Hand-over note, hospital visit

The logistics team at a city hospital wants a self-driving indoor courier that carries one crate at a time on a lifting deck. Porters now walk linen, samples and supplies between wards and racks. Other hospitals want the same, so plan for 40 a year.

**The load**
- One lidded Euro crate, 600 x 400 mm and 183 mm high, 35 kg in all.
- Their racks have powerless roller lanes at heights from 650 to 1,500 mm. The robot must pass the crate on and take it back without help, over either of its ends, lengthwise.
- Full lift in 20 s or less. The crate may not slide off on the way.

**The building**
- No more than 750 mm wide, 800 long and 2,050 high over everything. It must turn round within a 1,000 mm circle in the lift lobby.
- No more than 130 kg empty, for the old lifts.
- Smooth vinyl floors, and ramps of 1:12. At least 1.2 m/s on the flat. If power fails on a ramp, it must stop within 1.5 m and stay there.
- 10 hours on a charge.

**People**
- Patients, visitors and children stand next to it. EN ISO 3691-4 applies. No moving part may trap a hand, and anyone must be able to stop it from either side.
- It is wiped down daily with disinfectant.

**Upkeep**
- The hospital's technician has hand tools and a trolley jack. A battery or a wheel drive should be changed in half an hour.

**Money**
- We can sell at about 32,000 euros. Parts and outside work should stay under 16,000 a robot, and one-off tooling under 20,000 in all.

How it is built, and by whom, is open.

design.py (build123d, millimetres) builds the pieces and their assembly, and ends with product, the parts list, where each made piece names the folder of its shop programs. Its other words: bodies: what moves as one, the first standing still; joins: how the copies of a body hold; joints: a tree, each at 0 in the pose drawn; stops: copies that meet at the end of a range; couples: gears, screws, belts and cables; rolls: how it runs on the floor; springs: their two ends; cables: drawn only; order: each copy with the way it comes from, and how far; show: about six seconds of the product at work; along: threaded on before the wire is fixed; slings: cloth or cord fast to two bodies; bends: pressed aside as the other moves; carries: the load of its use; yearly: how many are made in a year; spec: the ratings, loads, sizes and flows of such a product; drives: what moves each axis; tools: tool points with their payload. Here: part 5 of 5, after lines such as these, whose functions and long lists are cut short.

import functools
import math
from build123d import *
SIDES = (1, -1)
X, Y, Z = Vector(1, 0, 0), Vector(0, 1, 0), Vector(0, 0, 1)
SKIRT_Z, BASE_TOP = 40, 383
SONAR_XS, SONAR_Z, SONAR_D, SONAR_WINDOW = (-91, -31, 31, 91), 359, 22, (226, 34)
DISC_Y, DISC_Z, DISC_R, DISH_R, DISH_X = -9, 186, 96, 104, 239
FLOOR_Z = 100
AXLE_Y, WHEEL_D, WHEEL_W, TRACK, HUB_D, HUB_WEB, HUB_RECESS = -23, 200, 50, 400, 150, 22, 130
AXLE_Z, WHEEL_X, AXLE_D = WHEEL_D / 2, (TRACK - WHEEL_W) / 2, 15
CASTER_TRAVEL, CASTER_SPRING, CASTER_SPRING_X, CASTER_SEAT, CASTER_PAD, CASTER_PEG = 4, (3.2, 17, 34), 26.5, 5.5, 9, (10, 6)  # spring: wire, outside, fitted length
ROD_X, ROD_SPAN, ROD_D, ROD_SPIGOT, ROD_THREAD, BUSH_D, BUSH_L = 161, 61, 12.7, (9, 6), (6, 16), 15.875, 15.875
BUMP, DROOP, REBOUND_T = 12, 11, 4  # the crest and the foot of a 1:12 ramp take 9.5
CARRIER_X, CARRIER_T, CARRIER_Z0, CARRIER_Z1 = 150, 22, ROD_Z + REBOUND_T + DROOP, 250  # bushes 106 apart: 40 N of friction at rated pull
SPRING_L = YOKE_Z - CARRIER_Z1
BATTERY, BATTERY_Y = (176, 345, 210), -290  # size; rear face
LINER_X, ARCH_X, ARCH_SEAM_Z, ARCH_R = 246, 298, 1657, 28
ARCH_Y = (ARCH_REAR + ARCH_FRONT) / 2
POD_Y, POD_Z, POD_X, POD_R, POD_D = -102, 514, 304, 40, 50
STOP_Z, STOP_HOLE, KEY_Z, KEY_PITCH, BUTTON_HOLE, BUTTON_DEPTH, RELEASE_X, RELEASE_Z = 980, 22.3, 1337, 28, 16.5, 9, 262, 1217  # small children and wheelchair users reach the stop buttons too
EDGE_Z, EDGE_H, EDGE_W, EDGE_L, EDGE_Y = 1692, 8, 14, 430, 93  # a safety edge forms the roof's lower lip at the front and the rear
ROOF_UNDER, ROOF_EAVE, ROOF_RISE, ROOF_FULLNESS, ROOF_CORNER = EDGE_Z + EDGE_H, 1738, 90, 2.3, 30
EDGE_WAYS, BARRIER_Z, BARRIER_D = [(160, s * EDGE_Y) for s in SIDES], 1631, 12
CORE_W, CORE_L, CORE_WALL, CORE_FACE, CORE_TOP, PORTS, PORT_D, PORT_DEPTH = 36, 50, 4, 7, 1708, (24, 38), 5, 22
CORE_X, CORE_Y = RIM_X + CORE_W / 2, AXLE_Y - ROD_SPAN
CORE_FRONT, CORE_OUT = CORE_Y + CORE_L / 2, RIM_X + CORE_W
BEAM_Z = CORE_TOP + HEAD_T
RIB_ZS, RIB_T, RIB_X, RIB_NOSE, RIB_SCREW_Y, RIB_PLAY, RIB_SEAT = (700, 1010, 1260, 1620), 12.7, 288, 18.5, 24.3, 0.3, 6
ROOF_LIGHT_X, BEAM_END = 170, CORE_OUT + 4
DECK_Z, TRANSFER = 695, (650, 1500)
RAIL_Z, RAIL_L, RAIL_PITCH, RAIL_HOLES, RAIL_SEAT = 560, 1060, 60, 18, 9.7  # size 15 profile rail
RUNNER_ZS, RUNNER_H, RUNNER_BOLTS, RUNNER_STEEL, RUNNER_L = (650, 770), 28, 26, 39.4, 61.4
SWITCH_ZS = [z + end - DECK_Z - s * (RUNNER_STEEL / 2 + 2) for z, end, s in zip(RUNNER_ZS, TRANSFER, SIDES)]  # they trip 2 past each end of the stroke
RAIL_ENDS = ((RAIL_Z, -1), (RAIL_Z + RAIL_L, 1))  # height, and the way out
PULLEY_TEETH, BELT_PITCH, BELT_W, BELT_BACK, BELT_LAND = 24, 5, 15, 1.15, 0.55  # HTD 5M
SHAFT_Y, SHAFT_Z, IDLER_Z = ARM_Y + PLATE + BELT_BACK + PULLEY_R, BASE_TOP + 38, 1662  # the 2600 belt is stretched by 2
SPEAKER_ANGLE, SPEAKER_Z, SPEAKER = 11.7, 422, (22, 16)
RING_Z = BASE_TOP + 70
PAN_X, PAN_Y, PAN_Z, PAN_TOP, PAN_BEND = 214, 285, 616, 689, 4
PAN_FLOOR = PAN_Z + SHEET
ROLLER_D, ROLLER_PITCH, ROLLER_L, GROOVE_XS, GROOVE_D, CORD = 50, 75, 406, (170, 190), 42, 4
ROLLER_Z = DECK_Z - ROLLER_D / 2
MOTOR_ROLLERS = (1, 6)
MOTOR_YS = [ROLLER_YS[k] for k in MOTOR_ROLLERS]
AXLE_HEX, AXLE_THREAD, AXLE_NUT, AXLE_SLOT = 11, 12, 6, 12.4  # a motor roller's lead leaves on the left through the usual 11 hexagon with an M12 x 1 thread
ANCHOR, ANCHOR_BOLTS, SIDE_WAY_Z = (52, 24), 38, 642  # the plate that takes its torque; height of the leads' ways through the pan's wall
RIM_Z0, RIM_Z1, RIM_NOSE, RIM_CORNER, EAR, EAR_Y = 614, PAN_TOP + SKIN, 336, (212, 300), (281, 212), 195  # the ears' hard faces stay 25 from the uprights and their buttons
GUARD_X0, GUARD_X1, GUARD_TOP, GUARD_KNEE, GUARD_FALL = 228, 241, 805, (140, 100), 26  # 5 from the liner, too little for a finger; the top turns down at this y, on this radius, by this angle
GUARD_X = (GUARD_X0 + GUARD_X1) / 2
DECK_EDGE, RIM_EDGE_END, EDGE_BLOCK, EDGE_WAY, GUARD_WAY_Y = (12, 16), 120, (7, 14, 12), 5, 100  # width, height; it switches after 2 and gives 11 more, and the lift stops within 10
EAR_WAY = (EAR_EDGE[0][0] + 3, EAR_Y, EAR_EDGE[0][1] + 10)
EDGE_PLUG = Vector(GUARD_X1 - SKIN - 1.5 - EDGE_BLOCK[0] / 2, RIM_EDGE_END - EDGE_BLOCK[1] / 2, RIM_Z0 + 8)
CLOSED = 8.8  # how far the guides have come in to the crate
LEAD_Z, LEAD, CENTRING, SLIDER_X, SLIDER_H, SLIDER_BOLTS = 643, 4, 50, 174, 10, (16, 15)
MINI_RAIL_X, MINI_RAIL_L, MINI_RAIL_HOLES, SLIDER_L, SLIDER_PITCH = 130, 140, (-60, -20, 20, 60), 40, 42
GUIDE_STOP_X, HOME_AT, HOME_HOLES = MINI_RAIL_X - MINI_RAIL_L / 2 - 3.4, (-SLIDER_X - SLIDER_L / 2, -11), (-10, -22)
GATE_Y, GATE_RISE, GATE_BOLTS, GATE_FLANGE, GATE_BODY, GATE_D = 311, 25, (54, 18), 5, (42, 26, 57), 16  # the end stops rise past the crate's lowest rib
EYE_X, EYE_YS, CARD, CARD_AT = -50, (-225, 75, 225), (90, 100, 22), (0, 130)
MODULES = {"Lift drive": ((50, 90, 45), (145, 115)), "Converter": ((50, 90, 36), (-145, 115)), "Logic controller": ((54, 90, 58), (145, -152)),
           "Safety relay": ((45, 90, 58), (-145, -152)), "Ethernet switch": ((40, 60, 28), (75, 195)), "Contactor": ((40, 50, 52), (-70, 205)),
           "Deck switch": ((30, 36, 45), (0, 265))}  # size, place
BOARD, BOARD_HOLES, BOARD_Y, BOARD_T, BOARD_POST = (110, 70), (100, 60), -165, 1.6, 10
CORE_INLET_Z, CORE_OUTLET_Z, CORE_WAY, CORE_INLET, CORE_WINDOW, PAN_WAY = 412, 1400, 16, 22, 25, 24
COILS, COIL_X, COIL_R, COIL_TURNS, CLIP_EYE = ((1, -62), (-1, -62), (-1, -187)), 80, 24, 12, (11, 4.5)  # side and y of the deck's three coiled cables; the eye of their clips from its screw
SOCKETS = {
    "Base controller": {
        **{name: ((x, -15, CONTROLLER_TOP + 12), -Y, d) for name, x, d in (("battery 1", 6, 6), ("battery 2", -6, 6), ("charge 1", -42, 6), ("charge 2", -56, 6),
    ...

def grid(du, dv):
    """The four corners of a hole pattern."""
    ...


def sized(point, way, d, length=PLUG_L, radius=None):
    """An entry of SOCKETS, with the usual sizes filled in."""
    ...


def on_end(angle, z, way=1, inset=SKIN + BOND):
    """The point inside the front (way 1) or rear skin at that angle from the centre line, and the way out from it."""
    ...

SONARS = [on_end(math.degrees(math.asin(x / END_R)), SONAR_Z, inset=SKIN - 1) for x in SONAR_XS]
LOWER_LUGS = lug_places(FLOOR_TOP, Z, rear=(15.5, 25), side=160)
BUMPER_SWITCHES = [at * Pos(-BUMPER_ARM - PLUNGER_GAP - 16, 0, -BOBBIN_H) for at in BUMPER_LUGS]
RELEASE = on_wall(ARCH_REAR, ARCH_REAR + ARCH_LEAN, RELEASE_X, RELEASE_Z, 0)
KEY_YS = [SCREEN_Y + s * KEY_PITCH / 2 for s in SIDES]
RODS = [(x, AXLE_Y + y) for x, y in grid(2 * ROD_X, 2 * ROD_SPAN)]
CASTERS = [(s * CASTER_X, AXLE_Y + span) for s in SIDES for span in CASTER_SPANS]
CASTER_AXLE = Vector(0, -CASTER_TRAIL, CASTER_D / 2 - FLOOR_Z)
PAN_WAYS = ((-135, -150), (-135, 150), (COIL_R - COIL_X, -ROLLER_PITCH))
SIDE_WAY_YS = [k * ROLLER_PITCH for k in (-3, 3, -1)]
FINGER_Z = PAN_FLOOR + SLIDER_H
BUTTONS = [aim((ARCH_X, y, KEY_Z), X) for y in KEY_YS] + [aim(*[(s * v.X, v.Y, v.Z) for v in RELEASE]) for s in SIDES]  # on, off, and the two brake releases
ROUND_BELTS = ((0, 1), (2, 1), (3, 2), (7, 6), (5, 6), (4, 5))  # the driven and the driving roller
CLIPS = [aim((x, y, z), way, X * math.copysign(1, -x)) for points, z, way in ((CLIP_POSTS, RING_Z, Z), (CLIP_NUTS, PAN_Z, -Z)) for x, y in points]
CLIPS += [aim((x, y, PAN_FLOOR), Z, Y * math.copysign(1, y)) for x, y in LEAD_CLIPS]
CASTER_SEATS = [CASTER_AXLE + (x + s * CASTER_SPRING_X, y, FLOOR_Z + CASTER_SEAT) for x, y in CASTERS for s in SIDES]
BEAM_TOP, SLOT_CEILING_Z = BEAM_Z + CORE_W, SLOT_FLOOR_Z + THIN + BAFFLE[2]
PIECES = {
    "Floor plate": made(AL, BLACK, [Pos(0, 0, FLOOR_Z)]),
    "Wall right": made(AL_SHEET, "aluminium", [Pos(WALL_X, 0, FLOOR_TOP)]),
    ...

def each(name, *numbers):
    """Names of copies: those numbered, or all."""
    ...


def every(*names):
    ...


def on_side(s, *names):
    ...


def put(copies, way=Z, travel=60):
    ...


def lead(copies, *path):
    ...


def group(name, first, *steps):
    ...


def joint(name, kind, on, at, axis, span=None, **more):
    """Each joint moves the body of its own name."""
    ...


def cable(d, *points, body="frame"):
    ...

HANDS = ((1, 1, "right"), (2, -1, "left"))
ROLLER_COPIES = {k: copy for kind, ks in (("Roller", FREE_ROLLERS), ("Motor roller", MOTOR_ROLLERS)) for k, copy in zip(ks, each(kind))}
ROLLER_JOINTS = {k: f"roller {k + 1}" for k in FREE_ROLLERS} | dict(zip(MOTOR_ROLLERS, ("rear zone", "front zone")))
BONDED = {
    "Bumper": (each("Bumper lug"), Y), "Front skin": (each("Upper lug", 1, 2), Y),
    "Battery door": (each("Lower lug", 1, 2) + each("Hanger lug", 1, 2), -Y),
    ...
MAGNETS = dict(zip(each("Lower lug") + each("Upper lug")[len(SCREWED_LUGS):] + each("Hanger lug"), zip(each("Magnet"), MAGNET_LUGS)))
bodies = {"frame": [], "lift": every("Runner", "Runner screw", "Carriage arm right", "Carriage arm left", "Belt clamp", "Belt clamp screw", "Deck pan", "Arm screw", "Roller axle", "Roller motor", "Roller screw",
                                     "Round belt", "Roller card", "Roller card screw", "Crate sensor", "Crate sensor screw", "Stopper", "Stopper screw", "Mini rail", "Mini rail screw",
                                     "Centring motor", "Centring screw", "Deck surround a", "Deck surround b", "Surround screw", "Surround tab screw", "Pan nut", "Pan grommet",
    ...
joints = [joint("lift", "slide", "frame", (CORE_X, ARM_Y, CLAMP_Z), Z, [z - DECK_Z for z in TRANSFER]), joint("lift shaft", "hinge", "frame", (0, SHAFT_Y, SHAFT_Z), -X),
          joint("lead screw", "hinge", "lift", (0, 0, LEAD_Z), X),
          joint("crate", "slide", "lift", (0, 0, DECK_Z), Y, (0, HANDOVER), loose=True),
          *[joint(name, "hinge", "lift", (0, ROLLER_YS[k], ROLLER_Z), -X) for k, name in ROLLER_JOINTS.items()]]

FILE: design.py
couples = [{"follows": "lift shaft", "drive": "lift", "ratio": 360 / (PULLEY_TEETH * BELT_PITCH), "between": ["Pulley-1", "Belt clamp-1"], "belt": "Lift belt-1"},
           {"follows": "lead screw", "drive": "right guide", "ratio": 360 / LEAD, "between": ["Lead screw-1", "Lead nut-1"], "unit": True},
           {"follows": "left guide", "drive": "lead screw", "ratio": LEAD / 360, "between": ["Lead nut-2", "Lead screw-1"], "unit": True},
           *[{"follows": ROLLER_JOINTS[a], "drive": ROLLER_JOINTS[b], "between": [ROLLER_COPIES[a], ROLLER_COPIES[b]], "belt": belt} for (a, b), belt in zip(ROUND_BELTS, each("Round belt"))]]
# Lift: 0.48 N m x 60 x 0.5 on a radius of 19.1 gives 750 N, for 540 N of deck and load. Wheels: 0.49 N m x 30 x 0.75 gives 11 N m.
# Wheel brakes: 2 x 13 N m give 260 N against the 120 N of a 1:12 ramp, so without power the laden robot stops on it within 1 m; more would lift the casters on the flat.
# Centring: 10 W x 0.3 at 30 mm/s gives 100 N; a full crate slides on the rollers at 86 N.
drives = [{"joint": "lift", "by": ["Lift gearmotor-1", "Lift output-1"], "rated": 700, "peak": 1400, "speed": 100, "brake": True},
          {"joint": "right guide", "by": ["Centring motor-1", "Lead screw-1"], "rated": 100, "peak": 120, "speed": 30}]
joins = [[copy, f"{cover}-1", "glue"] for cover, (copies, way) in BONDED.items() for copy in copies]
joins += [[copy, "Sonar bezel-1", "glue"] for copy in each("Sonar")] + [["Type plate-1", "Corner skin left-1", "glue"]]
joins += [[copy, foot, "glue"] for name in ("Guide rod", "Rebound washer") for copy, foot in zip(each(name), each("Rod foot"))]
joins += [["Screen-1", "Upright cover right-1", "glue"]] + [[magnet, lug_copy, "glue"] for lug_copy, (magnet, at) in MAGNETS.items()]
joins += [[magnet, keeper, "magnet"] for magnet, keeper in zip(each("Magnet"), each("Keeper"))]
joins += [["Bellows-1", copy, "glue"] for copy in ("Bellows ring-1", "Deck pan-1")]  # hook-and-loop tape, which peels off to open the electrics
joins += [[copy, "Deck pan-1", "press"] for copy in each("Pan nut")]
joins += [[copy, "Adapter plate-1", "press"] for copy in every("Dowel", "Diamond pin")] + [[copy, "Roof band-1", "glue"] for copy in each("Safety edge")]
joins += [[copy, "Wall right-1", "press"] for copy in each("Isolator nut")]
joins += [[edge, f"Deck surround {kind}-{n}", "glue"] for n in (1, 2) for k, kind in enumerate("ab", 2 * n - 1) for edge in (f"Rim edge-{n}", f"Ear edge {kind}-{n}", f"Guard edge-{k}")]
springs, stops = [], []
for n, (x, y) in enumerate(CASTERS, 1):
    axle, slide = CASTER_AXLE + (x, y, FLOOR_Z), f"caster axle {n}"
    bodies |= {f"swivel {n}": [f"Caster fork-{n}", *each("Caster spring", 2 * n - 1, 2 * n)], slide: [f"Caster axle-{n}"], f"caster {n}": [f"Caster wheel-{n}"]}
    joints += [joint(f"swivel {n}", "hinge", "frame", (x, y, FLOOR_Z), Z), joint(slide, "slide", f"swivel {n}", axle, Z, (0, CASTER_TRAVEL)), joint(f"caster {n}", "hinge", slide, axle, -X)]
    springs += [{"copy": f"Caster spring-{k}", "from": [slide, list(CASTER_SEATS[k - 1])], "to": [f"swivel {n}", list(CASTER_SEATS[k - 1] + Z * CASTER_SPRING[2])]} for k in (2 * n - 1, 2 * n)]
    stops += [{"joint": slide, "at": end, "between": [f"Caster axle-{n}", f"Caster fork-{n}"]} for end in (0, CASTER_TRAVEL)]
for n, s, hand in HANDS:
    unit, wheel, gate = f"{hand} suspension", f"{hand} wheel", ("front stop", "rear stop")[n - 1]
    bodies |= {unit: on_side(s, "Drive carrier", "Guide bush", "Wheel gearmotor", "Gearmotor screw"), wheel: [*on_side(s, "Wheel shaft", "Wheel hub", "Tyre", "Hub washer", "Hub screw"), f"Key-{n}"],
               f"{hand} idler": [f"Idler-{n}"], f"{hand} guide": on_side(s, "Slider", "Centring finger", "Finger screw", "Lead nut", "Centring guide", "Guide screw"), gate: [f"Stopper bolt-{n}"]}
    joints += [joint(unit, "slide", "frame", (s * ROD_X, CORE_Y, CARRIER_Z0), Z, (-DROOP, BUMP)), joint(wheel, "hinge", unit, (s * TRACK / 2, AXLE_Y, AXLE_Z), -X),
               joint(f"{hand} idler", "hinge", "frame", (s * CORE_X, SHAFT_Y, IDLER_Z), -X), joint(f"{hand} guide", "slide", "lift", (s * SLIDER_X, 0, FINGER_Z), X * -s, (-CLOSED, CENTRING - CLOSED)),
               joint(gate, "slide", "lift", (0, s * GATE_Y, PAN_FLOOR), Z, (0, GATE_RISE))]
    couples += [{"follows": f"{hand} idler", "drive": "lift shaft", "between": [f"Idler-{n}", f"Pulley-{n}"], "belt": f"Lift belt-{n}"}]
    drives += [{"joint": wheel, "by": [f"Wheel gearmotor-{n}", f"Wheel shaft-{n}"], "rated": 10, "peak": 20, "speed": 774, "brake": True},
               {"joint": ROLLER_JOINTS[MOTOR_ROLLERS[n - 1]], "by": [f"Roller motor-{n}", f"Motor roller-{n}"], "rated": 1.5, "peak": 3, "speed": 460},
               {"joint": gate, "by": [f"Stopper-{n}", f"Stopper bolt-{n}"], "rated": 50, "peak": 80, "speed": 60}]
    joins += [[copy, f"Drive carrier-{n}", "press"] for copy in on_side(s, "Guide bush")] + [[copy, f"Wall {hand}-1", "press"] for copy in on_side(s, "Clinch nut")]
    joins += [[f"{a}-{n}", f"{b}-{n}", how] for a, b, how in (("Tyre", "Wheel hub", "glue"), ("Light disc", "Light ring", "glue"), ("Roof lens", "Roof end", "glue"), ("Bearing outer", "Pedestal", "press"),
                                                              ("Bearing inner", "Half shaft", "press"), ("Lead nut", "Centring finger", "press"), ("Slit brush", "Slit lip", "glue"))] + [[f"Speaker-{n}", f"Waist front {hand}-1", "glue"], [f"Slit lip-{n}", f"Front liner {hand}-1", "glue"]]
    springs += [{"copy": copy, "from": [unit, [x, y, CARRIER_Z1]], "to": ["frame", [x, y, CARRIER_Z1 + SPRING_L]]} for copy, (x, y) in zip(each("Suspension spring"), RODS) if x * s > 0]
    stops += [{"joint": unit, "at": BUMP, "between": [f"Drive carrier-{n}", "Floor plate-1"]}, {"joint": unit, "at": -DROOP, "between": [f"Drive carrier-{n}", f"Rebound washer-{2 * n}"]}]


def cover_steps(name, *fittings):
    copies, way = BONDED[name]
    magnets = [put([magnet], -Plane(at).x_dir, 20) for copy, (magnet, at) in MAGNETS.items() if copy in copies]
    return [group(name, each(name), put(copies, -way), *magnets, *fittings), put(["@" + name], way, 200)]


def drive_unit_steps(n, s, hand):
    out, bushes = X * s, on_side(s, "Guide bush")
    return [group(f"{hand} drive", each("Drive carrier", n), put(bushes[:2], -Z, 17), put(bushes[2:]), put([f"Wheel gearmotor-{n}", f"Wheel shaft-{n}"], -out), put(on_side(s, "Gearmotor screw"), out),
                  put(each("Key", n), Z, 10), *[put(each(name, n), out) for name in ("Wheel hub", "Tyre", "Hub washer", "Hub screw")],
                  put(on_side(s, "Guide rod"), Z, 160), *[lead(on_side(s, name), Z * -12, out * -40) for name in ("Rebound washer", "Rod foot")],
                  put(on_side(s, "Suspension spring"), Z, 120), put(each("Spring yoke", n)), put(on_side(s, "Rod head screw"))),  # 140 N close the yoke on the springs
            lead([f"@{hand} drive"], out * 40, Z * -10, out * 200)]


def upright_steps(n, s, hand):
    out, covered = X * s, on_side(s, "Rail screw")[1:4:2]
    return [put(on_side(s, "Rail", "Runner"), Y), put([copy for copy in on_side(s, "Rail screw") if copy not in covered], Y),
            {**put(covered, Y), "aside": {copy: [0, 0, RAIL_PITCH] for copy in on_side(s, "Runner")}},
            *[step for k, (z, way) in enumerate(RAIL_ENDS, 2 * n - 1) for step in (group(f"end stop {k}", each("End block", k), put(each("Buffer", k), Z * -way)), put([f"@end stop {k}"], Y))],
            put(on_side(s, "End block screw"), Y), put(each("Pedestal", n)), put(on_side(s, "Pedestal screw")),
            group(f"{hand} shaft", each("Half shaft", n), put(each("Key", 1 + 2 * n))), put([f"@{hand} shaft"], out, 300),
            put([f"Bearing inner-{n}", f"Bearing outer-{n}"], out), put(each("Key", 2 + 2 * n)), put(each("Pulley", n), out), lead(each("Pulley set screw", n), Y * (-20 * s), out * 80),
            group(f"{hand} head", each("Head plate", n), put(on_side(s, "Tension screw")), put(on_side(s, "Tension nut"), -Z), put(each("Idler fork", n), -Z)), put([f"@{hand} head"]),
            put(each("Side laser", n), out), put(on_side(s, "Side laser screw"), out)]


order = [
    {"put": ["Floor plate-1"]},
    *[put([f"Caster {part}-{n}" for part in ("plate", "fork", "axle", "wheel")], -Z) for n in range(1, 5)], put("Caster spring", -Y, 20), put("Caster screw", -Z, 120),
    put(every("Low laser", "Charge contacts"), -Z), put("Underside screw", -Z),
    *[step for n, s, hand in HANDS for step in (group(f"{hand} wall", each(f"Wall {hand}"), put(on_side(s, "Clinch nut"), -Z), *[put("Isolator nut", -X)] * (s > 0)), put([f"@{hand} wall"]))],
    put("Wall foot screw"), put(every("Isolator", "Isolator knob"), X), put("Isolator screw", X),
    put("Ledge"), *[put(on_side(s, "Ledge screw"), X * -s) for s in SIDES], put("Base controller", Z, 300),
    put(every("Bumper mount", "Bumper switch", "Slot post", "Grommet") + each("Keeper")[:len(LOWER_LUGS)]),
    put(each("Bumper switch screw") + each("Keeper screw")[:len(LOWER_LUGS)]),
    *cover_steps("Bumper"), put("Bumper washer"), put("Bumper screw"),
    lead(["Slot plate-1"], Z * 5, Y * 300), put("Slot baffle"), put(["Slot plate-2"], Y, 300), put("Slot screw"),
    put("Battery", -Y, 400), put("Battery clamp", -Y), put(each("Battery screw", 1, 2)), put(each("Battery screw", 3, 4), -Y),
    group("scanner", each("Scanner bracket"), put(every("Safety laser", "Safety laser hood"), Y), put("Scanner screw", -Y)), lead(["@scanner"], Z * 48, Y * 200),
    *[put(on_side(s, "Controller screw", "Wall grommet"), X * s) for s in SIDES],
    group("top", each("Adapter plate"), *[put(each(name)[len(LOWER_LUGS):], -Z) for name in ("Keeper", "Keeper screw")], put(every("Dowel", "Diamond pin"))),
    put("Load bar"), put(["@top"]), put(every("Plate screw", "Bar screw", "Wall head screw")), put("Hatch grommet"), put(every(*MODULES)), put("Module screw", Z, 80),
    put(every("Core right", "Core left")), put("Core screw", -Z), put([*each("Core grommet", 1, 2), "Inlet grommet-2"], X), put([*each("Core grommet", 3, 4, 5), "Inlet grommet-1"], -X),
    put(every("Lift gearmotor", "Lift output")), put("Lift motor screw"),
    *[step for hand in HANDS for step in upright_steps(*hand)], *[put(on_side(s, name), X * s) for name in ("Limit switch", "Limit switch screw") for s in SIDES],
    group("beam", each("Crossbeam"), put("Roof band", X, 400), put(each("Core grommet", 6, 7), -Z), put(each("Core grommet", 8, 9)), put(each("Soffit screw", 1, 2), -Z)), put(["@beam"]), put("Crossbeam screw", Z, 80),
    put(every("Board post", "Ring post"), Z, 120), put(every("Interface board", "Light board") + each("Cable clip", 1, 2, 3)), put(each("Board screw") + each("Cable clip screw", 1, 2, 3)),
    *[step for hand in HANDS for step in drive_unit_steps(*hand)], put(every("Yoke screw", "Rod washer"), -Z), put("Rod foot screw", -Z),
    *[step for name in ("Front skin", "Battery door", "Corner skin right", "Corner skin left") for step in cover_steps(name)], put("Type plate", -Y),
    *cover_steps("Sonar band", *[put([copy], -out) for copy, (point, out) in zip(each("Sonar"), SONARS)]),
    *[step for n, s, hand in HANDS for step in cover_steps(f"Side skin {hand}", put(each("Ring board", n), X * -s), put(on_side(s, "Light screw"), X * -s), put(each("Light disc", n), X * s))],
    put("Skin screw"),
    *[step for n, s, hand in HANDS for step in (put(f"Waist front {hand}"), put(each("Speaker", n), on_end(s * SPEAKER_ANGLE, SPEAKER_Z)[1]), put(f"Waist rear {hand}"))], put("Waist screw"),
    lead(each("Bellows ring"), Z * 80, Y * 700), put(each("Ring screw", 1, 2, 3, 4, 7, 8)),
    put("Rear liner", -Y, 300), *[lead(on_side(s, "Liner screw", "Light barrier"), X * (-25 * s), Z * 60, Y * -400) for s in SIDES],
    lead(each("Bellows"), Z * 80, Y * 700),
    group("deck", each("Deck pan"), put(each("Pan nut")[:5] + every("Pan grommet", "Stop plate"), Z, 80), put(each("Pan nut")[5:] + each("Stop plate screw"), -Z), put("Side grommet", -X),
          *[step for n, s, hand in HANDS for step in (put(f"Carriage arm {hand}", X * s), put(on_side(s, "Arm screw"), X * -s), put(on_side(s, "Mini rail", "Slider")))],
          put(each("Mini rail screw", 1, 4, 5, 8)),
          {**put(each("Mini rail screw", 2, 3, 6, 7)), "aside": {copy: [s * by, 0, 0] for s in SIDES for copy, by in zip(on_side(s, "Slider"), (10, -SLIDER_L))}},
          put("Guide stop"), *[group(f"{hand} finger", each("Centring finger", n), put(each("Lead nut", n), X * s)) for n, s, hand in HANDS],
          group("centring", every("Centring motor", "Lead screw"), *[put([f"@{hand} finger"], X * s) for n, s, hand in HANDS]), put(["@centring"], Z, 150),
          *[put([f"Stopper-{n}", f"Stopper bolt-{n}"]) for n in (1, 2)],
          put(every("Crate sensor", "Home sensor")), put(every("Finger screw", "Stopper screw", "Centring screw", "Crate sensor screw", "Home sensor screw")),
          put(each("Roller card") + each("Cable clip", 4, 5, 6), -Z), put(each("Roller card screw") + each("Cable clip screw", 4, 5, 6), -Z), put(each("Cable clip", 7, 8)), put(each("Cable clip screw", 7, 8)),
          *[step for n in (1, 2) for step in (group(f"zone {n}", [f"Roller motor-{n}", f"Motor roller-{n}"], put(each("Torque plate", n), -X)), put([f"@zone {n}"]))],
          put("Torque plate screw", -X), put("Roller nut", -X), *[put(list(pair)) for pair in zip(each("Roller"), each("Roller axle"))], {"put": each("Round belt"), "in_place": "wound"},
          *[put(on_side(s, name), X * (s * way)) for name, way in (("Roller screw", 1), ("Centring guide", -1), ("Guide screw", -1)) for s in SIDES]),
    lead(["@deck"], Z * 60, Y * 700), put("Runner screw", Y),
    *[lead([f"Idler-{n}", f"Idler sleeve-{n}"], Z * -45, Y * 200) for n in (1, 2)], {"put": each("Lift belt"), "in_place": "wound"}, *[put(each("Idler pin", n), X * s) for n, s, hand in HANDS],
    *[lead(each("Belt clamp", n), Y * 4, X * (60 * s)) for n, s, hand in HANDS], put("Belt clamp screw", Y),
    *[step for n, s, hand in HANDS for step in (group(f"{hand} liner", each(f"Front liner {hand}"), put([f"Slit lip-{n}", f"Slit brush-{n}"], -Y)), lead([f"@{hand} liner"], X * (-0.5 * s), Z * 72, Y * 400))],
    put(each("Ring screw", 5, 6)), put(each("Rib")[:len(RIB_ZS)], X), put(each("Rib")[len(RIB_ZS):], -X),
    *[put(on_side(s, name), X * (s * way), travel) for name, way, travel in (("Rib screw", 1, 20), ("Front liner screw", -1, 14)) for s in SIDES],
    *[step for n, s, hand in HANDS for step in cover_steps(
        f"Upright cover {hand}", put(each("Stop ring", n), X * s), put([f"Stop body-{n}", f"Stop head-{n}"], X * s), put(each("Stop nut", n), X * -s),
        *[put([copy], Plane(at).z_dir * way, 20) for at, *pair in zip(BUTTONS, every("Power button", "Button"), each("Button nut")) if at.position.X * s > 0 for copy, way in zip(pair, SIDES)])],
    put(every("Screen", "Screen glass"), X), *[put(on_side(s, "Cover screw"), X * -s) for s in SIDES],
    put(every("Soffit right", "Soffit left"), -Y, 250), put(each("Soffit screw", 3, 4, 5, 6), -Z),
    *[lead(on_side(s, name), X * (-14 * s), Z * -80, Y * 300) for name in ("Idler cap", "Idler cap screw") for s in SIDES],
    put("Roof end", Z, 200), put("Roof screw", -Z), put("Safety edge", -Z), put("Roof lens", Z, 100),
    *[lead(each(f"Deck surround {kind}", n), Z * 10, Y * (400 * s)) for kind in "ab" for n, s, hand in HANDS], put("Surround screw", Z, 90),
    *[lead(on_side(s, "Surround tab screw"), X * (-70 * s), Z * 150, Y * 400) for s in SIDES],
    put("Rim edge", -Z, 40), put("Guard edge"), *[lead([f"Ear edge {kind}-{n}"], Y * (-3 * s), X * (80 * s * k)) for kind, k in zip("ab", SIDES) for n, s, hand in HANDS],
    put(every("Crate", "Crate lid", "Crate hinge"), Y, 700),
]


def convey(length):
    turn = math.degrees(length / (ROLLER_D / 2))
    return {"front zone": turn, "rear zone": turn, "crate": length}


def plug(unit, name="lead", n=1):
    """The first two points of a lead, from its plug outward."""
    point, way, d, length, r = sized(*SOCKETS[unit][name])
    return [(PIECES[unit][1][n - 1] * Pos(Vector(point) + way * (length + k * d))).position for k in (0, 1)]


def link(start, end, *way):
    """A lead between two sockets."""
    return cable(SOCKETS[start[0]][start[1]][2], *plug(*start), *way, *plug(*end)[::-1])


def handed(s, *points):
    return [(s * x, y, z) for x, y, z in points]

def riser(s, lane, source, *tail, d=3):
    """A lead from the adapter plate into an upright's core and up inside it, in one of eight lanes; the tail is given for the right side."""
    turn = math.radians(45 * lane)
    inlet = (CORE_Y + 6.2 * math.cos(turn), CORE_INLET_Z + 6.2 * math.sin(turn))
    x, y = CORE_X - 6.5 * math.sin(turn), CORE_Y + 12 * math.cos(turn)
    if lane in (2, 6):
        x, y = CORE_X - 9, CORE_Y + 4 - lane
    top = tail[0][2] - 25
    climb = [(x, y, z) for z in range(CORE_INLET_Z + 55, int(top) - 20, 60)]
    return cable(d, *source, *handed(s, (228, *inlet), (242, *inlet), (252, *inlet), (x, y, CORE_INLET_Z + 25), *climb, (x, y, top), *tail))


def outlet(z):
    return (272, CORE_Y, z - 4), (283, CORE_Y, z)


def slack(z, end):
    """A loop inside the core, which lets the plug at height z come out with the cover."""
    return (260, CORE_Y + 4, z + 45), (266, CORE_Y, z + 72), (274, CORE_Y - 4, z + 48), (259, CORE_Y - 3, z + 12), *end[::-1]


def deck_lead(s, socket, lane, *tail):
    """From the roller card up through the pan's front (s 1) or rear way, in one of four lanes."""
    start, (x, y) = plug("Roller card", socket), PAN_WAYS[s > 0]
    u, v = grid(8, 8)[lane]
    run = [(-95, start[1].Y, 600), (x + u + 16, y + v, 601)] if s > 0 else [(-100 - 5 * lane, start[1].Y - 25, 604), (-122 - 7 * lane, 0, 604), (x + u, y + v + 60, 599 + 0.7 * v), (x + u, y + v + 16, 601 + 0.5 * v)]
    return cable(SOCKETS["Roller card"][socket][2], *start, *run, (x + u, y + v, PAN_Z + 1), (x + u, y + v + 12 * s, 633), *tail, body="lift")


def clipped(k):
    """Two points of a lead, either side of that clip's eye."""
    return [(CLIPS[k] * Pos(-CLIP_EYE[0], y, CLIP_EYE[1])).position for y in (-8, 8)]


def coil(k, source, *tail):
    s, y = COILS[k]
    turns = [(COIL_X + COIL_R * math.cos(i * math.pi / 3), y - COIL_R * math.sin(i * math.pi / 3), RING_Z + 5 + 1.7 * i) for i in range(6 * COIL_TURNS + 3)]
    deck = [*handed(s, *[(COIL_X - COIL_R, y + ahead, z) for ahead, z in ((4, 590), (27, 604), (56, 609))]), *clipped(len(COILS) + k)[::s], *tail]
    return cable(6, *source, *clipped(k)[::s], *handed(s, *turns), *[("lift", p) for p in deck])


def roller_lead(s):
    """From its clip on the pan's floor out through the wall, and round into the end of the front (s 1) or rear motor roller's axle."""
    way, y, tip = SIDE_WAY_YS[1], MOTOR_YS[1], -PAN_X - AXLE_NUT
    inside = [(-134, 184, 633), (-141, 215, 625)]
    outside = [(-197, way, 631), (-PAN_X + 1, way, SIDE_WAY_Z - 1), (tip - 9, y + 31, 648), (tip - 14.5, y + 17, 659), (tip - 10.5, y + 5, 667), (tip - 4, y + 0.7, ROLLER_Z), (tip, y, ROLLER_Z)]
    first, last = [[(x, s * v, z) for x, v, z in points] for points in (inside, outside)]
    return *first, *clipped(2 * len(COILS) + (s > 0))[::s], *last


BASE, SAFETY, LOGIC, NETWORK = "Base controller", "Safety relay", "Logic controller", "Ethernet switch"
BOARD_EDGE, BOARD_PLUG_Z = BOARD_Y + BOARD[1] / 2 - 7, BASE_TOP + BOARD_POST + 5
EDGE_BACK = RIM_EDGE_END - EDGE_BLOCK[1]
# Battery rail, 25.6 V, 60 A fused in the battery, a 6 mm2 lead a pole. The plus lead runs through the isolator, which locks everything out. The two buttons under the screen
#   close and open the base controller's main relay, which feeds all that follows and opens by itself on a flat battery.
#   The base controller has two 25 A drivers for the wheel motors, their brakes and encoders. It also takes the
#   safety laser, low laser, sonars, bumper switches, speakers, screen and both brake release buttons; the charge contacts (25 A, fused at 30, a 6 mm2 lead a pole);
#   and, from an output fused at 20 A (2 x 2.5 mm2), feeds the contactor and the converter.
# Switched rail, 25.6 V 20 A, behind the contactor: the lift drive (motor 15 A peak, brake, encoder) and the deck switch. The two limit switches go to the lift drive's
#   direction inputs, so the deck can always be driven off them.
# Deck rail, 25.6 V, fused at 8 A in the deck switch, which the logic controller closes only while the lift stands: by the left coil (2 x 1 mm2) to the roller card
#   (two rollers of 3 A peak, centring motor with its encoder, two stoppers).
# Logic rail, 24 V 1.1 A from the converter, with a resettable 2 A fuse on the interface board: safety relay, logic controller and lights. The right coil (4 x 0.34 mm2)
#   takes it and CANopen from the logic controller to the roller card, so the crate sensors, home sensor and stoppers report at all times.
#   The Ethernet switch, on the converter, joins base controller, logic controller and both side lasers, which it powers.
# Stop circuit: each stop button has its own two-channel input on the safety relay. Either opens the base controller's stop loop, which ramps the wheels down at
#   1.2 m/s2 and then drops their power and brakes, and drops the contactor. The rear casters would lift at 2.6 m/s2, or at 1.6 with a full crate raised.
#   Unless the third limit switch sees the deck at travel height, the safety relay drops its two-channel slow line; the wheel drivers then watch their encoders for
#   0.2 m/s, and take the torque off above it. Within 300 of the roof, or once the light barrier is broken, the lift is held to 30 mm/s; the roof's two safety edges,
#   in series, then stop it within 3 mm and leave it free to go down. The deck's ten edges are in series, and reach the safety relay by the third coil (4 x 0.34 mm2):
#   any of them stops the lift within 10 mm, going up or down, and leaves it free to back off.
# Ramps: the base controller slows to 0.5 m/s ahead of every ramp on its map, and keeps to that until the ramp ends.
cables = [
    cable(6, *plug("Isolator", "battery"), (115, -228, 322), (117, -206, 339), (110, -183, 342), (93, -175, 342), (60, -178, 332), (22, -192, 325), (6, -222, 324), (6, BATTERY_Y + 44, 324)),
    link(("Isolator", "load"), (BASE, "battery 1"), (115, -198, 314), (114, -178, 326), (104, -167, 337), (93, -165, 341), (62, -158, 330), (24, -132, 324), (8, -90, 324), (6, -30, 324), (6, 30, 332)),
    cable(6, *plug(BASE, "battery 2"), *[(-6, y, z) for y, z in ((30, 332), (-30, 324), (-90, 326), (-150, 336), (-205, 326), (BATTERY_Y + 44, 324))]),
    *[link(("Charge contacts", f"pole {k}"), (BASE, f"charge {k}"), (-22 + v, -182 + v, 86), (-80, -160 + v, 84), (-120, -150 + v, 84), (-135, -150 + v, 103), (-134, -154 + v, 150), (-128, -166 + v, 290),
           (-115, -170 + v, 333), (-93, -170 + v, 342), (-62 + v, -160 + v, 336 - v), (-49 + v, -110, 332), (-49 + v, 0, 332)) for k, v in ((1, 5), (2, -5))],
    link((BASE, "safety laser"), ("Safety laser",), (34, 178, 336), (75, 190, 336), (125, 200, 328), (150, 218, 302), (135, 230, 277)),  # the loop lets either plug be drawn straight off
    link((BASE, "low laser"), ("Low laser",), (0, 195, 134), (0, 216, 116), (0, 221, 100), (0, 230, 88)),
    *[cable(3, *(start := plug(BASE, f"sonar {k}")), (start[0].X, 0, 332), (start[0].X, -110, 338), (0.8 * x, -265, 354), ((p - out * 18).X, -(p - out * 18).Y, SONAR_Z))
      for k, (x, (p, out)) in enumerate(zip(SONAR_XS, SONARS), 1)],
    link((BASE, "power"), ("Contactor", "line"), (-60, 128, 380), (-60, 138, 407)),
    link((BASE, "network"), (NETWORK, "base"), (62, 128, 376), (64, 134, 392)),
    link((BASE, "stop loop"), (SAFETY, "stop loop"), (-74, 108, 380), (-78, 88, 396), (-114, 45, 395), (-122, -10, 394), (-134, -65, 397)),
    link((BASE, "slow"), (SAFETY, "slow"), (-75, 122, 380), (-84, 106, 397), (-108, 72, 402), (-121, 42, 400), (-135, -10, 399), (-152, -65, 399)),
    link(("Contactor", "coil"), (SAFETY, "contactor"), (-96, 140, 395), (-110, 80, 394), (-124, 35, 390), (-152, -25, 392), (-163, -70, 398)),
    link(("Contactor", "converter"), ("Converter", "line"), (-124, 194, 403)),
    link(("Contactor", "lift drive"), ("Lift drive", "power"), (0, 180, 412), (40, 150, 413), (75, 147, 413)),
    link(("Contactor", "deck"), ("Deck switch", "line"), (-20, 226, 398), (-44, 243, 400), (-46, 259, 400)),
    link(("Lift drive", "motor"), ("Lift gearmotor",), (84, 90, 423), (64, 90, 445)),
    link((NETWORK, "logic"), (LOGIC, "network"), (96, 125, 398), (98, 60, 400), (116, 0, 400), (127, -60, 399)),
    link(("Converter", "switch"), (NETWORK, "supply"), (-60, 153, 390), (-10, 165, 389), (18, 194, 392)),
    link(("Lift drive", "control"), (LOGIC, "lift drive"), (155, -20, 397)),
    link((SAFETY, "lift drive"), ("Lift drive", "safety"), (-112, -76, 397), (0, -74, 394), (100, -72, 394), (134, -30, 392), (136, 25, 398)),
    link((SAFETY, "status"), (LOGIC, "status"), (0, -182, 428)),
    link((LOGIC, "deck switch"), ("Deck switch", "control"), (128, -50, 434), (112, 10, 438), (108, 130, 434), (100, 215, 420), (65, 258, 415)),
    cable(4, *plug("Converter", "board"), (-112, 25, 405), (-60, -20, 403), (-40, -100, 406), (-38, BOARD_EDGE, BOARD_PLUG_Z)),
    coil(1, [*plug("Deck switch", "deck"), (-62, 252, 428), (-92, 208, 444), (-104, 120, 446), (-104, 25, 456)], (-47, 45, 608), *plug("Roller card", "power")[::-1]),
    coil(0, [*plug(LOGIC, "deck"), (138, -50, 436), (150, -5, 446), (142, 22, 452), (118, 26, 456), (105, 8, 457)], (47, 45, 608), *plug("Roller card", "bus")[::-1]),
    coil(2, [*plug(SAFETY, "deck edges"), (-80, -126, 426), (-61, -113, 431), (-63, -91, 439), (-82, -82, 447), (-100, -94, 453), (-104, -116, 457)], (PAN_WAYS[2][0], -85, 611), (*PAN_WAYS[2], PAN_Z), (-68, -63, 631), (-90, -61, 635),
         (-140, -72, 632), (-190, SIDE_WAY_YS[2], 640), (-PAN_X + 1, SIDE_WAY_YS[2], SIDE_WAY_Z), (-228, -82, 635), (-EDGE_PLUG.X, -96, 624), (-EDGE_PLUG.X, -EDGE_BACK, EDGE_PLUG.Z)),
    cable(3, *[(x, s * y, z) for s in SIDES for x, y, z in [(EDGE_PLUG.X, EDGE_BACK, EDGE_PLUG.Z), (230, 85, 620), (225, 45, PAN_Z)][::s]], body="lift"),
    *[cable(3, *[(a * x, b * y, z) for x, y, z in way], body="lift") for a, b in grid(2, 2) for way in (
        [(GUARD_X, GUARD_WAY_Y, GUARD_TOP), (GUARD_X, GUARD_WAY_Y, 780), (GUARD_X, 108, 690), (EDGE_PLUG.X, EDGE_PLUG.Y, RIM_Z0 + EDGE_BLOCK[2])],
        [EAR_WAY, (252, 203, 631), (249, 210, 630), (242, 213, 628), (235, 210, 625), (232, 203, 623), (EDGE_PLUG.X, 170, 623), (EDGE_PLUG.X, RIM_EDGE_END, EDGE_PLUG.Z)])],
    cable(4, *plug("Roller card", "centring"), (14, 40, 601), (4, 24, 596), (0, 12.5, 595), body="lift"),
    deck_lead(1, "middle sensor", 1, (-100, 165, 634), (-58, 120, 628), (EYE_X, EYE_YS[1] + 7, 628)),
    deck_lead(-1, "home sensor", 2, (-148, -167, 640), (-163, -165, 639), (-176, -146, 633), (-190, -95, 626), (HOME_AT[0], HOME_AT[1] - 28, PAN_FLOOR + 4)),
    riser(1, 6, [*plug(BASE, "screen"), (74, 108, 380), (80, 86, 398), (106, 38, 406), (165, -25, 406), (205, -76, 406)], *slack(CORE_OUTLET_Z, plug("Screen")), d=4),
    riser(1, 4, [*plug(BASE, "on and off"), (76, 121, 380), (85, 104, 398), (110, 50, 403), (160, -35, 402), (200, -84, 411)], (271, CORE_Y - 2, RELEASE_Z + 19), (286, CORE_Y - 3, RELEASE_Z + 24),
          (292, -95, RELEASE_Z + 27), (289, -108, RELEASE_Z + 46), (290, -108, KEY_Z - 37), (290.5, -100, KEY_Z - 8), (290.5, KEY_YS[1] - 8, KEY_Z)),
    cable(3, (290.5, KEY_YS[1] + 8, KEY_Z), (290.5, KEY_YS[0] - 8, KEY_Z)),
    riser(1, 7, [*plug(NETWORK, "right laser"), (150, 198, 394), (184, 160, 394), (186, 40, 396), (196, -50, 404)], (272, CORE_Y - 2, POD_Z - 3), (CORE_OUT, CORE_Y - 4, POD_Z), d=4),
    riser(-1, 7, [*plug(NETWORK, "left laser"), (16, 160, 393), (-10, 90, 393), (-70, 45, 400), (-150, 0, 403), (-196, -55, 405)], (272, CORE_Y - 2, POD_Z - 3), (CORE_OUT, CORE_Y - 4, POD_Z), d=4),
    *[riser(-1, lane, [*plug("Lift drive", f"limit {k}"), (112, 34, 389 + 5 * k), (66 - 5 * k, 0, 398), (38 - 4 * k, -62, 400), (-40, -62 - 4 * k, 401), (-160, -60 - 4 * k, 404), (-205, -82, 405)],
            *outlet(z + 30 * way), (289, CORE_Y, z + 20 * way), (287, CORE_Y, z + 6 * way)) for k, lane, z, way in zip((1, 2), (6, 5), SWITCH_ZS, SIDES)],
    riser(1, 5, [*plug(SAFETY, "travel height"), (-112, -82, 411), (0, -84, 408), (110, -80, 407), (190, -84, 407)], *outlet(SWITCH_ZS[0] + 30), (289, CORE_Y, SWITCH_ZS[0] + 42), (287, CORE_Y, RUNNER_ZS[0] - 6)),
    riser(-1, 4, [*plug(SAFETY, "safety edges"), (-168, -78, 413), (-200, -86, 412)], (CORE_X, CORE_Y - 2.5, CORE_TOP), (CORE_X, CORE_Y - 2.5, BEAM_TOP - 2), (256, CORE_Y - 14, BEAM_TOP + 10), (228, CORE_Y - 34, BEAM_TOP - 4),
          (100, CORE_Y - 36, BEAM_Z + 12), (-110, CORE_Y - 40, BEAM_Z + 8), (-152, ARCH_Y - EDGE_Y + 12, ROOF_UNDER + 20), (-EDGE_WAYS[1][0], ARCH_Y - EDGE_Y, ROOF_UNDER + 6), (-EDGE_WAYS[1][0], ARCH_Y - EDGE_Y, ROOF_UNDER)),
    cable(3, *[(EDGE_WAYS[0][0] + x, ARCH_Y + y, ROOF_UNDER + z) for x, y, z in ((-2, -EDGE_Y, 0), (-2, -EDGE_Y, 8), (-30, -70, 45), (-60, -20, 70), (-50, 30, 60), (-12, 80, 28), (0, EDGE_Y, 8), (0, EDGE_Y, 0))]),
]
for n, s, hand in HANDS:
    switch, speaker, end = (BUMPER_SWITCHES[n - 1] * Pos(0, s * 14, 12)).position, on_end(s * SPEAKER_ANGLE, SPEAKER_Z, inset=17)[0], ("front", "rear")[n - 1]
    across = lambda z: [(-118, -76, z), (0, -79, z), (110, -74, z), (190, -80, z)] if s > 0 else [(-175, -84, z), (-200, -84, z)]
    cables += [
        cable(8, *plug(BASE, f"{hand} wheel"), *handed(s, (110, 94, 336), (165, 88, 328), (196, 45, 312), (192, -8, 302)), *[(f"{hand} suspension", p) for p in plug("Wheel gearmotor", n=n)[::-1]]),
        cable(3, *plug(BASE, f"{hand} bumper"), *handed(s, (18, 180, 140), (30, 208, 127), (48, 219, 119)), switch),
        cable(3, *plug(BASE, f"{hand} speaker"), *handed(s, (45, 120, 380), (40, 138, 400), (34, 185, 404), (40, 235, 402), (75, 290, 418)), speaker),
        cable(4.5 + s / 2, *plug(LOGIC if s > 0 else SAFETY, "supply"), *handed(s, (65, BOARD_Y, 408), (48, BOARD_Y, BOARD_PLUG_Z))),
        # The loop beside the wheel lets the side skin come 250 away; the plug is on the back of the ring board
        cable(4, *handed(s, (9, BOARD_EDGE, BOARD_PLUG_Z), (22, -112, 402), (42, -80, 391), (46, -30, 389), (46, 40, 391), (56, 78, 396), (60, 96, 383), (64, 101, 358), (80, 103, 347), (93, 102, 346), (125, 106, 340), (185, 135, 325),
                         (205, 175, 280), (212, 135, 235), (215, 90, 280), (220, 45, 322), (229, DISC_Y + 6, 312), (231, DISC_Y, DISC_Z + 106), (232, DISC_Y, DISC_Z + 86))),
        riser(s, 2, [*plug(SAFETY, f"{hand} stop"), *across(414)], *slack(STOP_Z, plug("Stop body"))),
        riser(s, 3, [*plug(SAFETY, f"{hand} barrier"), *across(421)], (276, CORE_Y - 6, BARRIER_Z - 16), (275, CORE_Y - 1, BARRIER_Z - 3), (LINER_X + 20, CORE_Y, BARRIER_Z)),
        riser(s, 1, [*plug(BASE, f"{hand} release"), *handed(s, (62, 108, 380), (68, 86, 402), (100, 28, 409), (150, 20, 408), (185, -5, 407), (205, -62, 413))],
              *outlet(RELEASE_Z + 20), (289, -98, RELEASE_Z + 20), (287, -120, RELEASE_Z + 21), (270, -148, RELEASE_Z + 22), tuple(RELEASE[0] - RELEASE[1] * (BUTTON_DEPTH - 1) + Z * 8)),
        riser(s, 0, handed(s, (24, BOARD_EDGE, BOARD_PLUG_Z), (46, -112, 410), (100, -68, 428), (170, -66, 424)), (CORE_X, CORE_Y + 2.5, CORE_TOP), (CORE_X, CORE_Y + 2.5, BEAM_TOP - 2), (250, CORE_Y + 8, BEAM_TOP + 16),
              (200, CORE_Y + 30, BEAM_TOP + 15), (ROOF_LIGHT_X, CORE_Y + 14, BEAM_TOP + 13.5)),
        deck_lead(s, f"{end} roller", n + 1, *roller_lead(s)),
        deck_lead(s, f"{end} stopper", 5 - 2 * n, (-80, s * 185, 635), (-12, s * 225, 638), (0, s * 260, 638), *plug("Stopper", n=n)[::-1]),
        deck_lead(s, f"{end} sensor", 0, (-105, s * 212, 628), (EYE_X - 15, s * EYE_YS[2], 628)),
    ]

product = {
    "name": "Autonomous crate courier with lifting roller deck",
    "yearly": 40,
    "pieces": {name: entry if "bought" in entry else {"folder": name.lower().replace(" ", "_"), **entry} for name, (entry, places) in PIECES.items()},
    "bodies": bodies, "joins": joins, "joints": joints, "stops": stops, "couples": couples, "drives": drives, "springs": springs,
    "bends": [[f"Slit brush-{n}", f"Carriage arm {hand}-1"] for n, s, hand in HANDS],
    "slings": [["Bellows-1", "frame", "lift"]],
    "rolls": {"along": [0, 1, 0], "wheels": [["right wheel", "Tyre-1"], ["left wheel", "Tyre-2"], *[[f"caster {n}", f"Caster wheel-{n}"] for n in range(1, 5)]]},
    "tools": [{"on": "Deck pan-1", "at": [0, 0, DECK_Z], "payload_kg": 35}],
    "carries": [{"on": every("Roller", "Motor roller"), "newtons": 343}],
    "cables": cables,
    "order": order,
    "show": [{"move": {"front stop": GATE_RISE, "rear stop": GATE_RISE}, "seconds": 0.4}, {"move": {"roll": 500}, "seconds": 1.5},
             {"move": {"lift": 700}, "seconds": 2}, {"move": {"right guide": -CLOSED, "front stop": 0, "rear stop": 0}, "seconds": 0.4},
             {"move": convey(250), "seconds": 1}, {"move": convey(0), "seconds": 1}, {"move": {"right guide": 0, "lift": 0}, "seconds": 1.5}],
    # The mass is an estimate: 112 kg, and 2.5 for the crate.
    "spec": {"size": [None, 699, 1827], "grams": 114500, "volts": 25.6, "run_hours": 10},
}
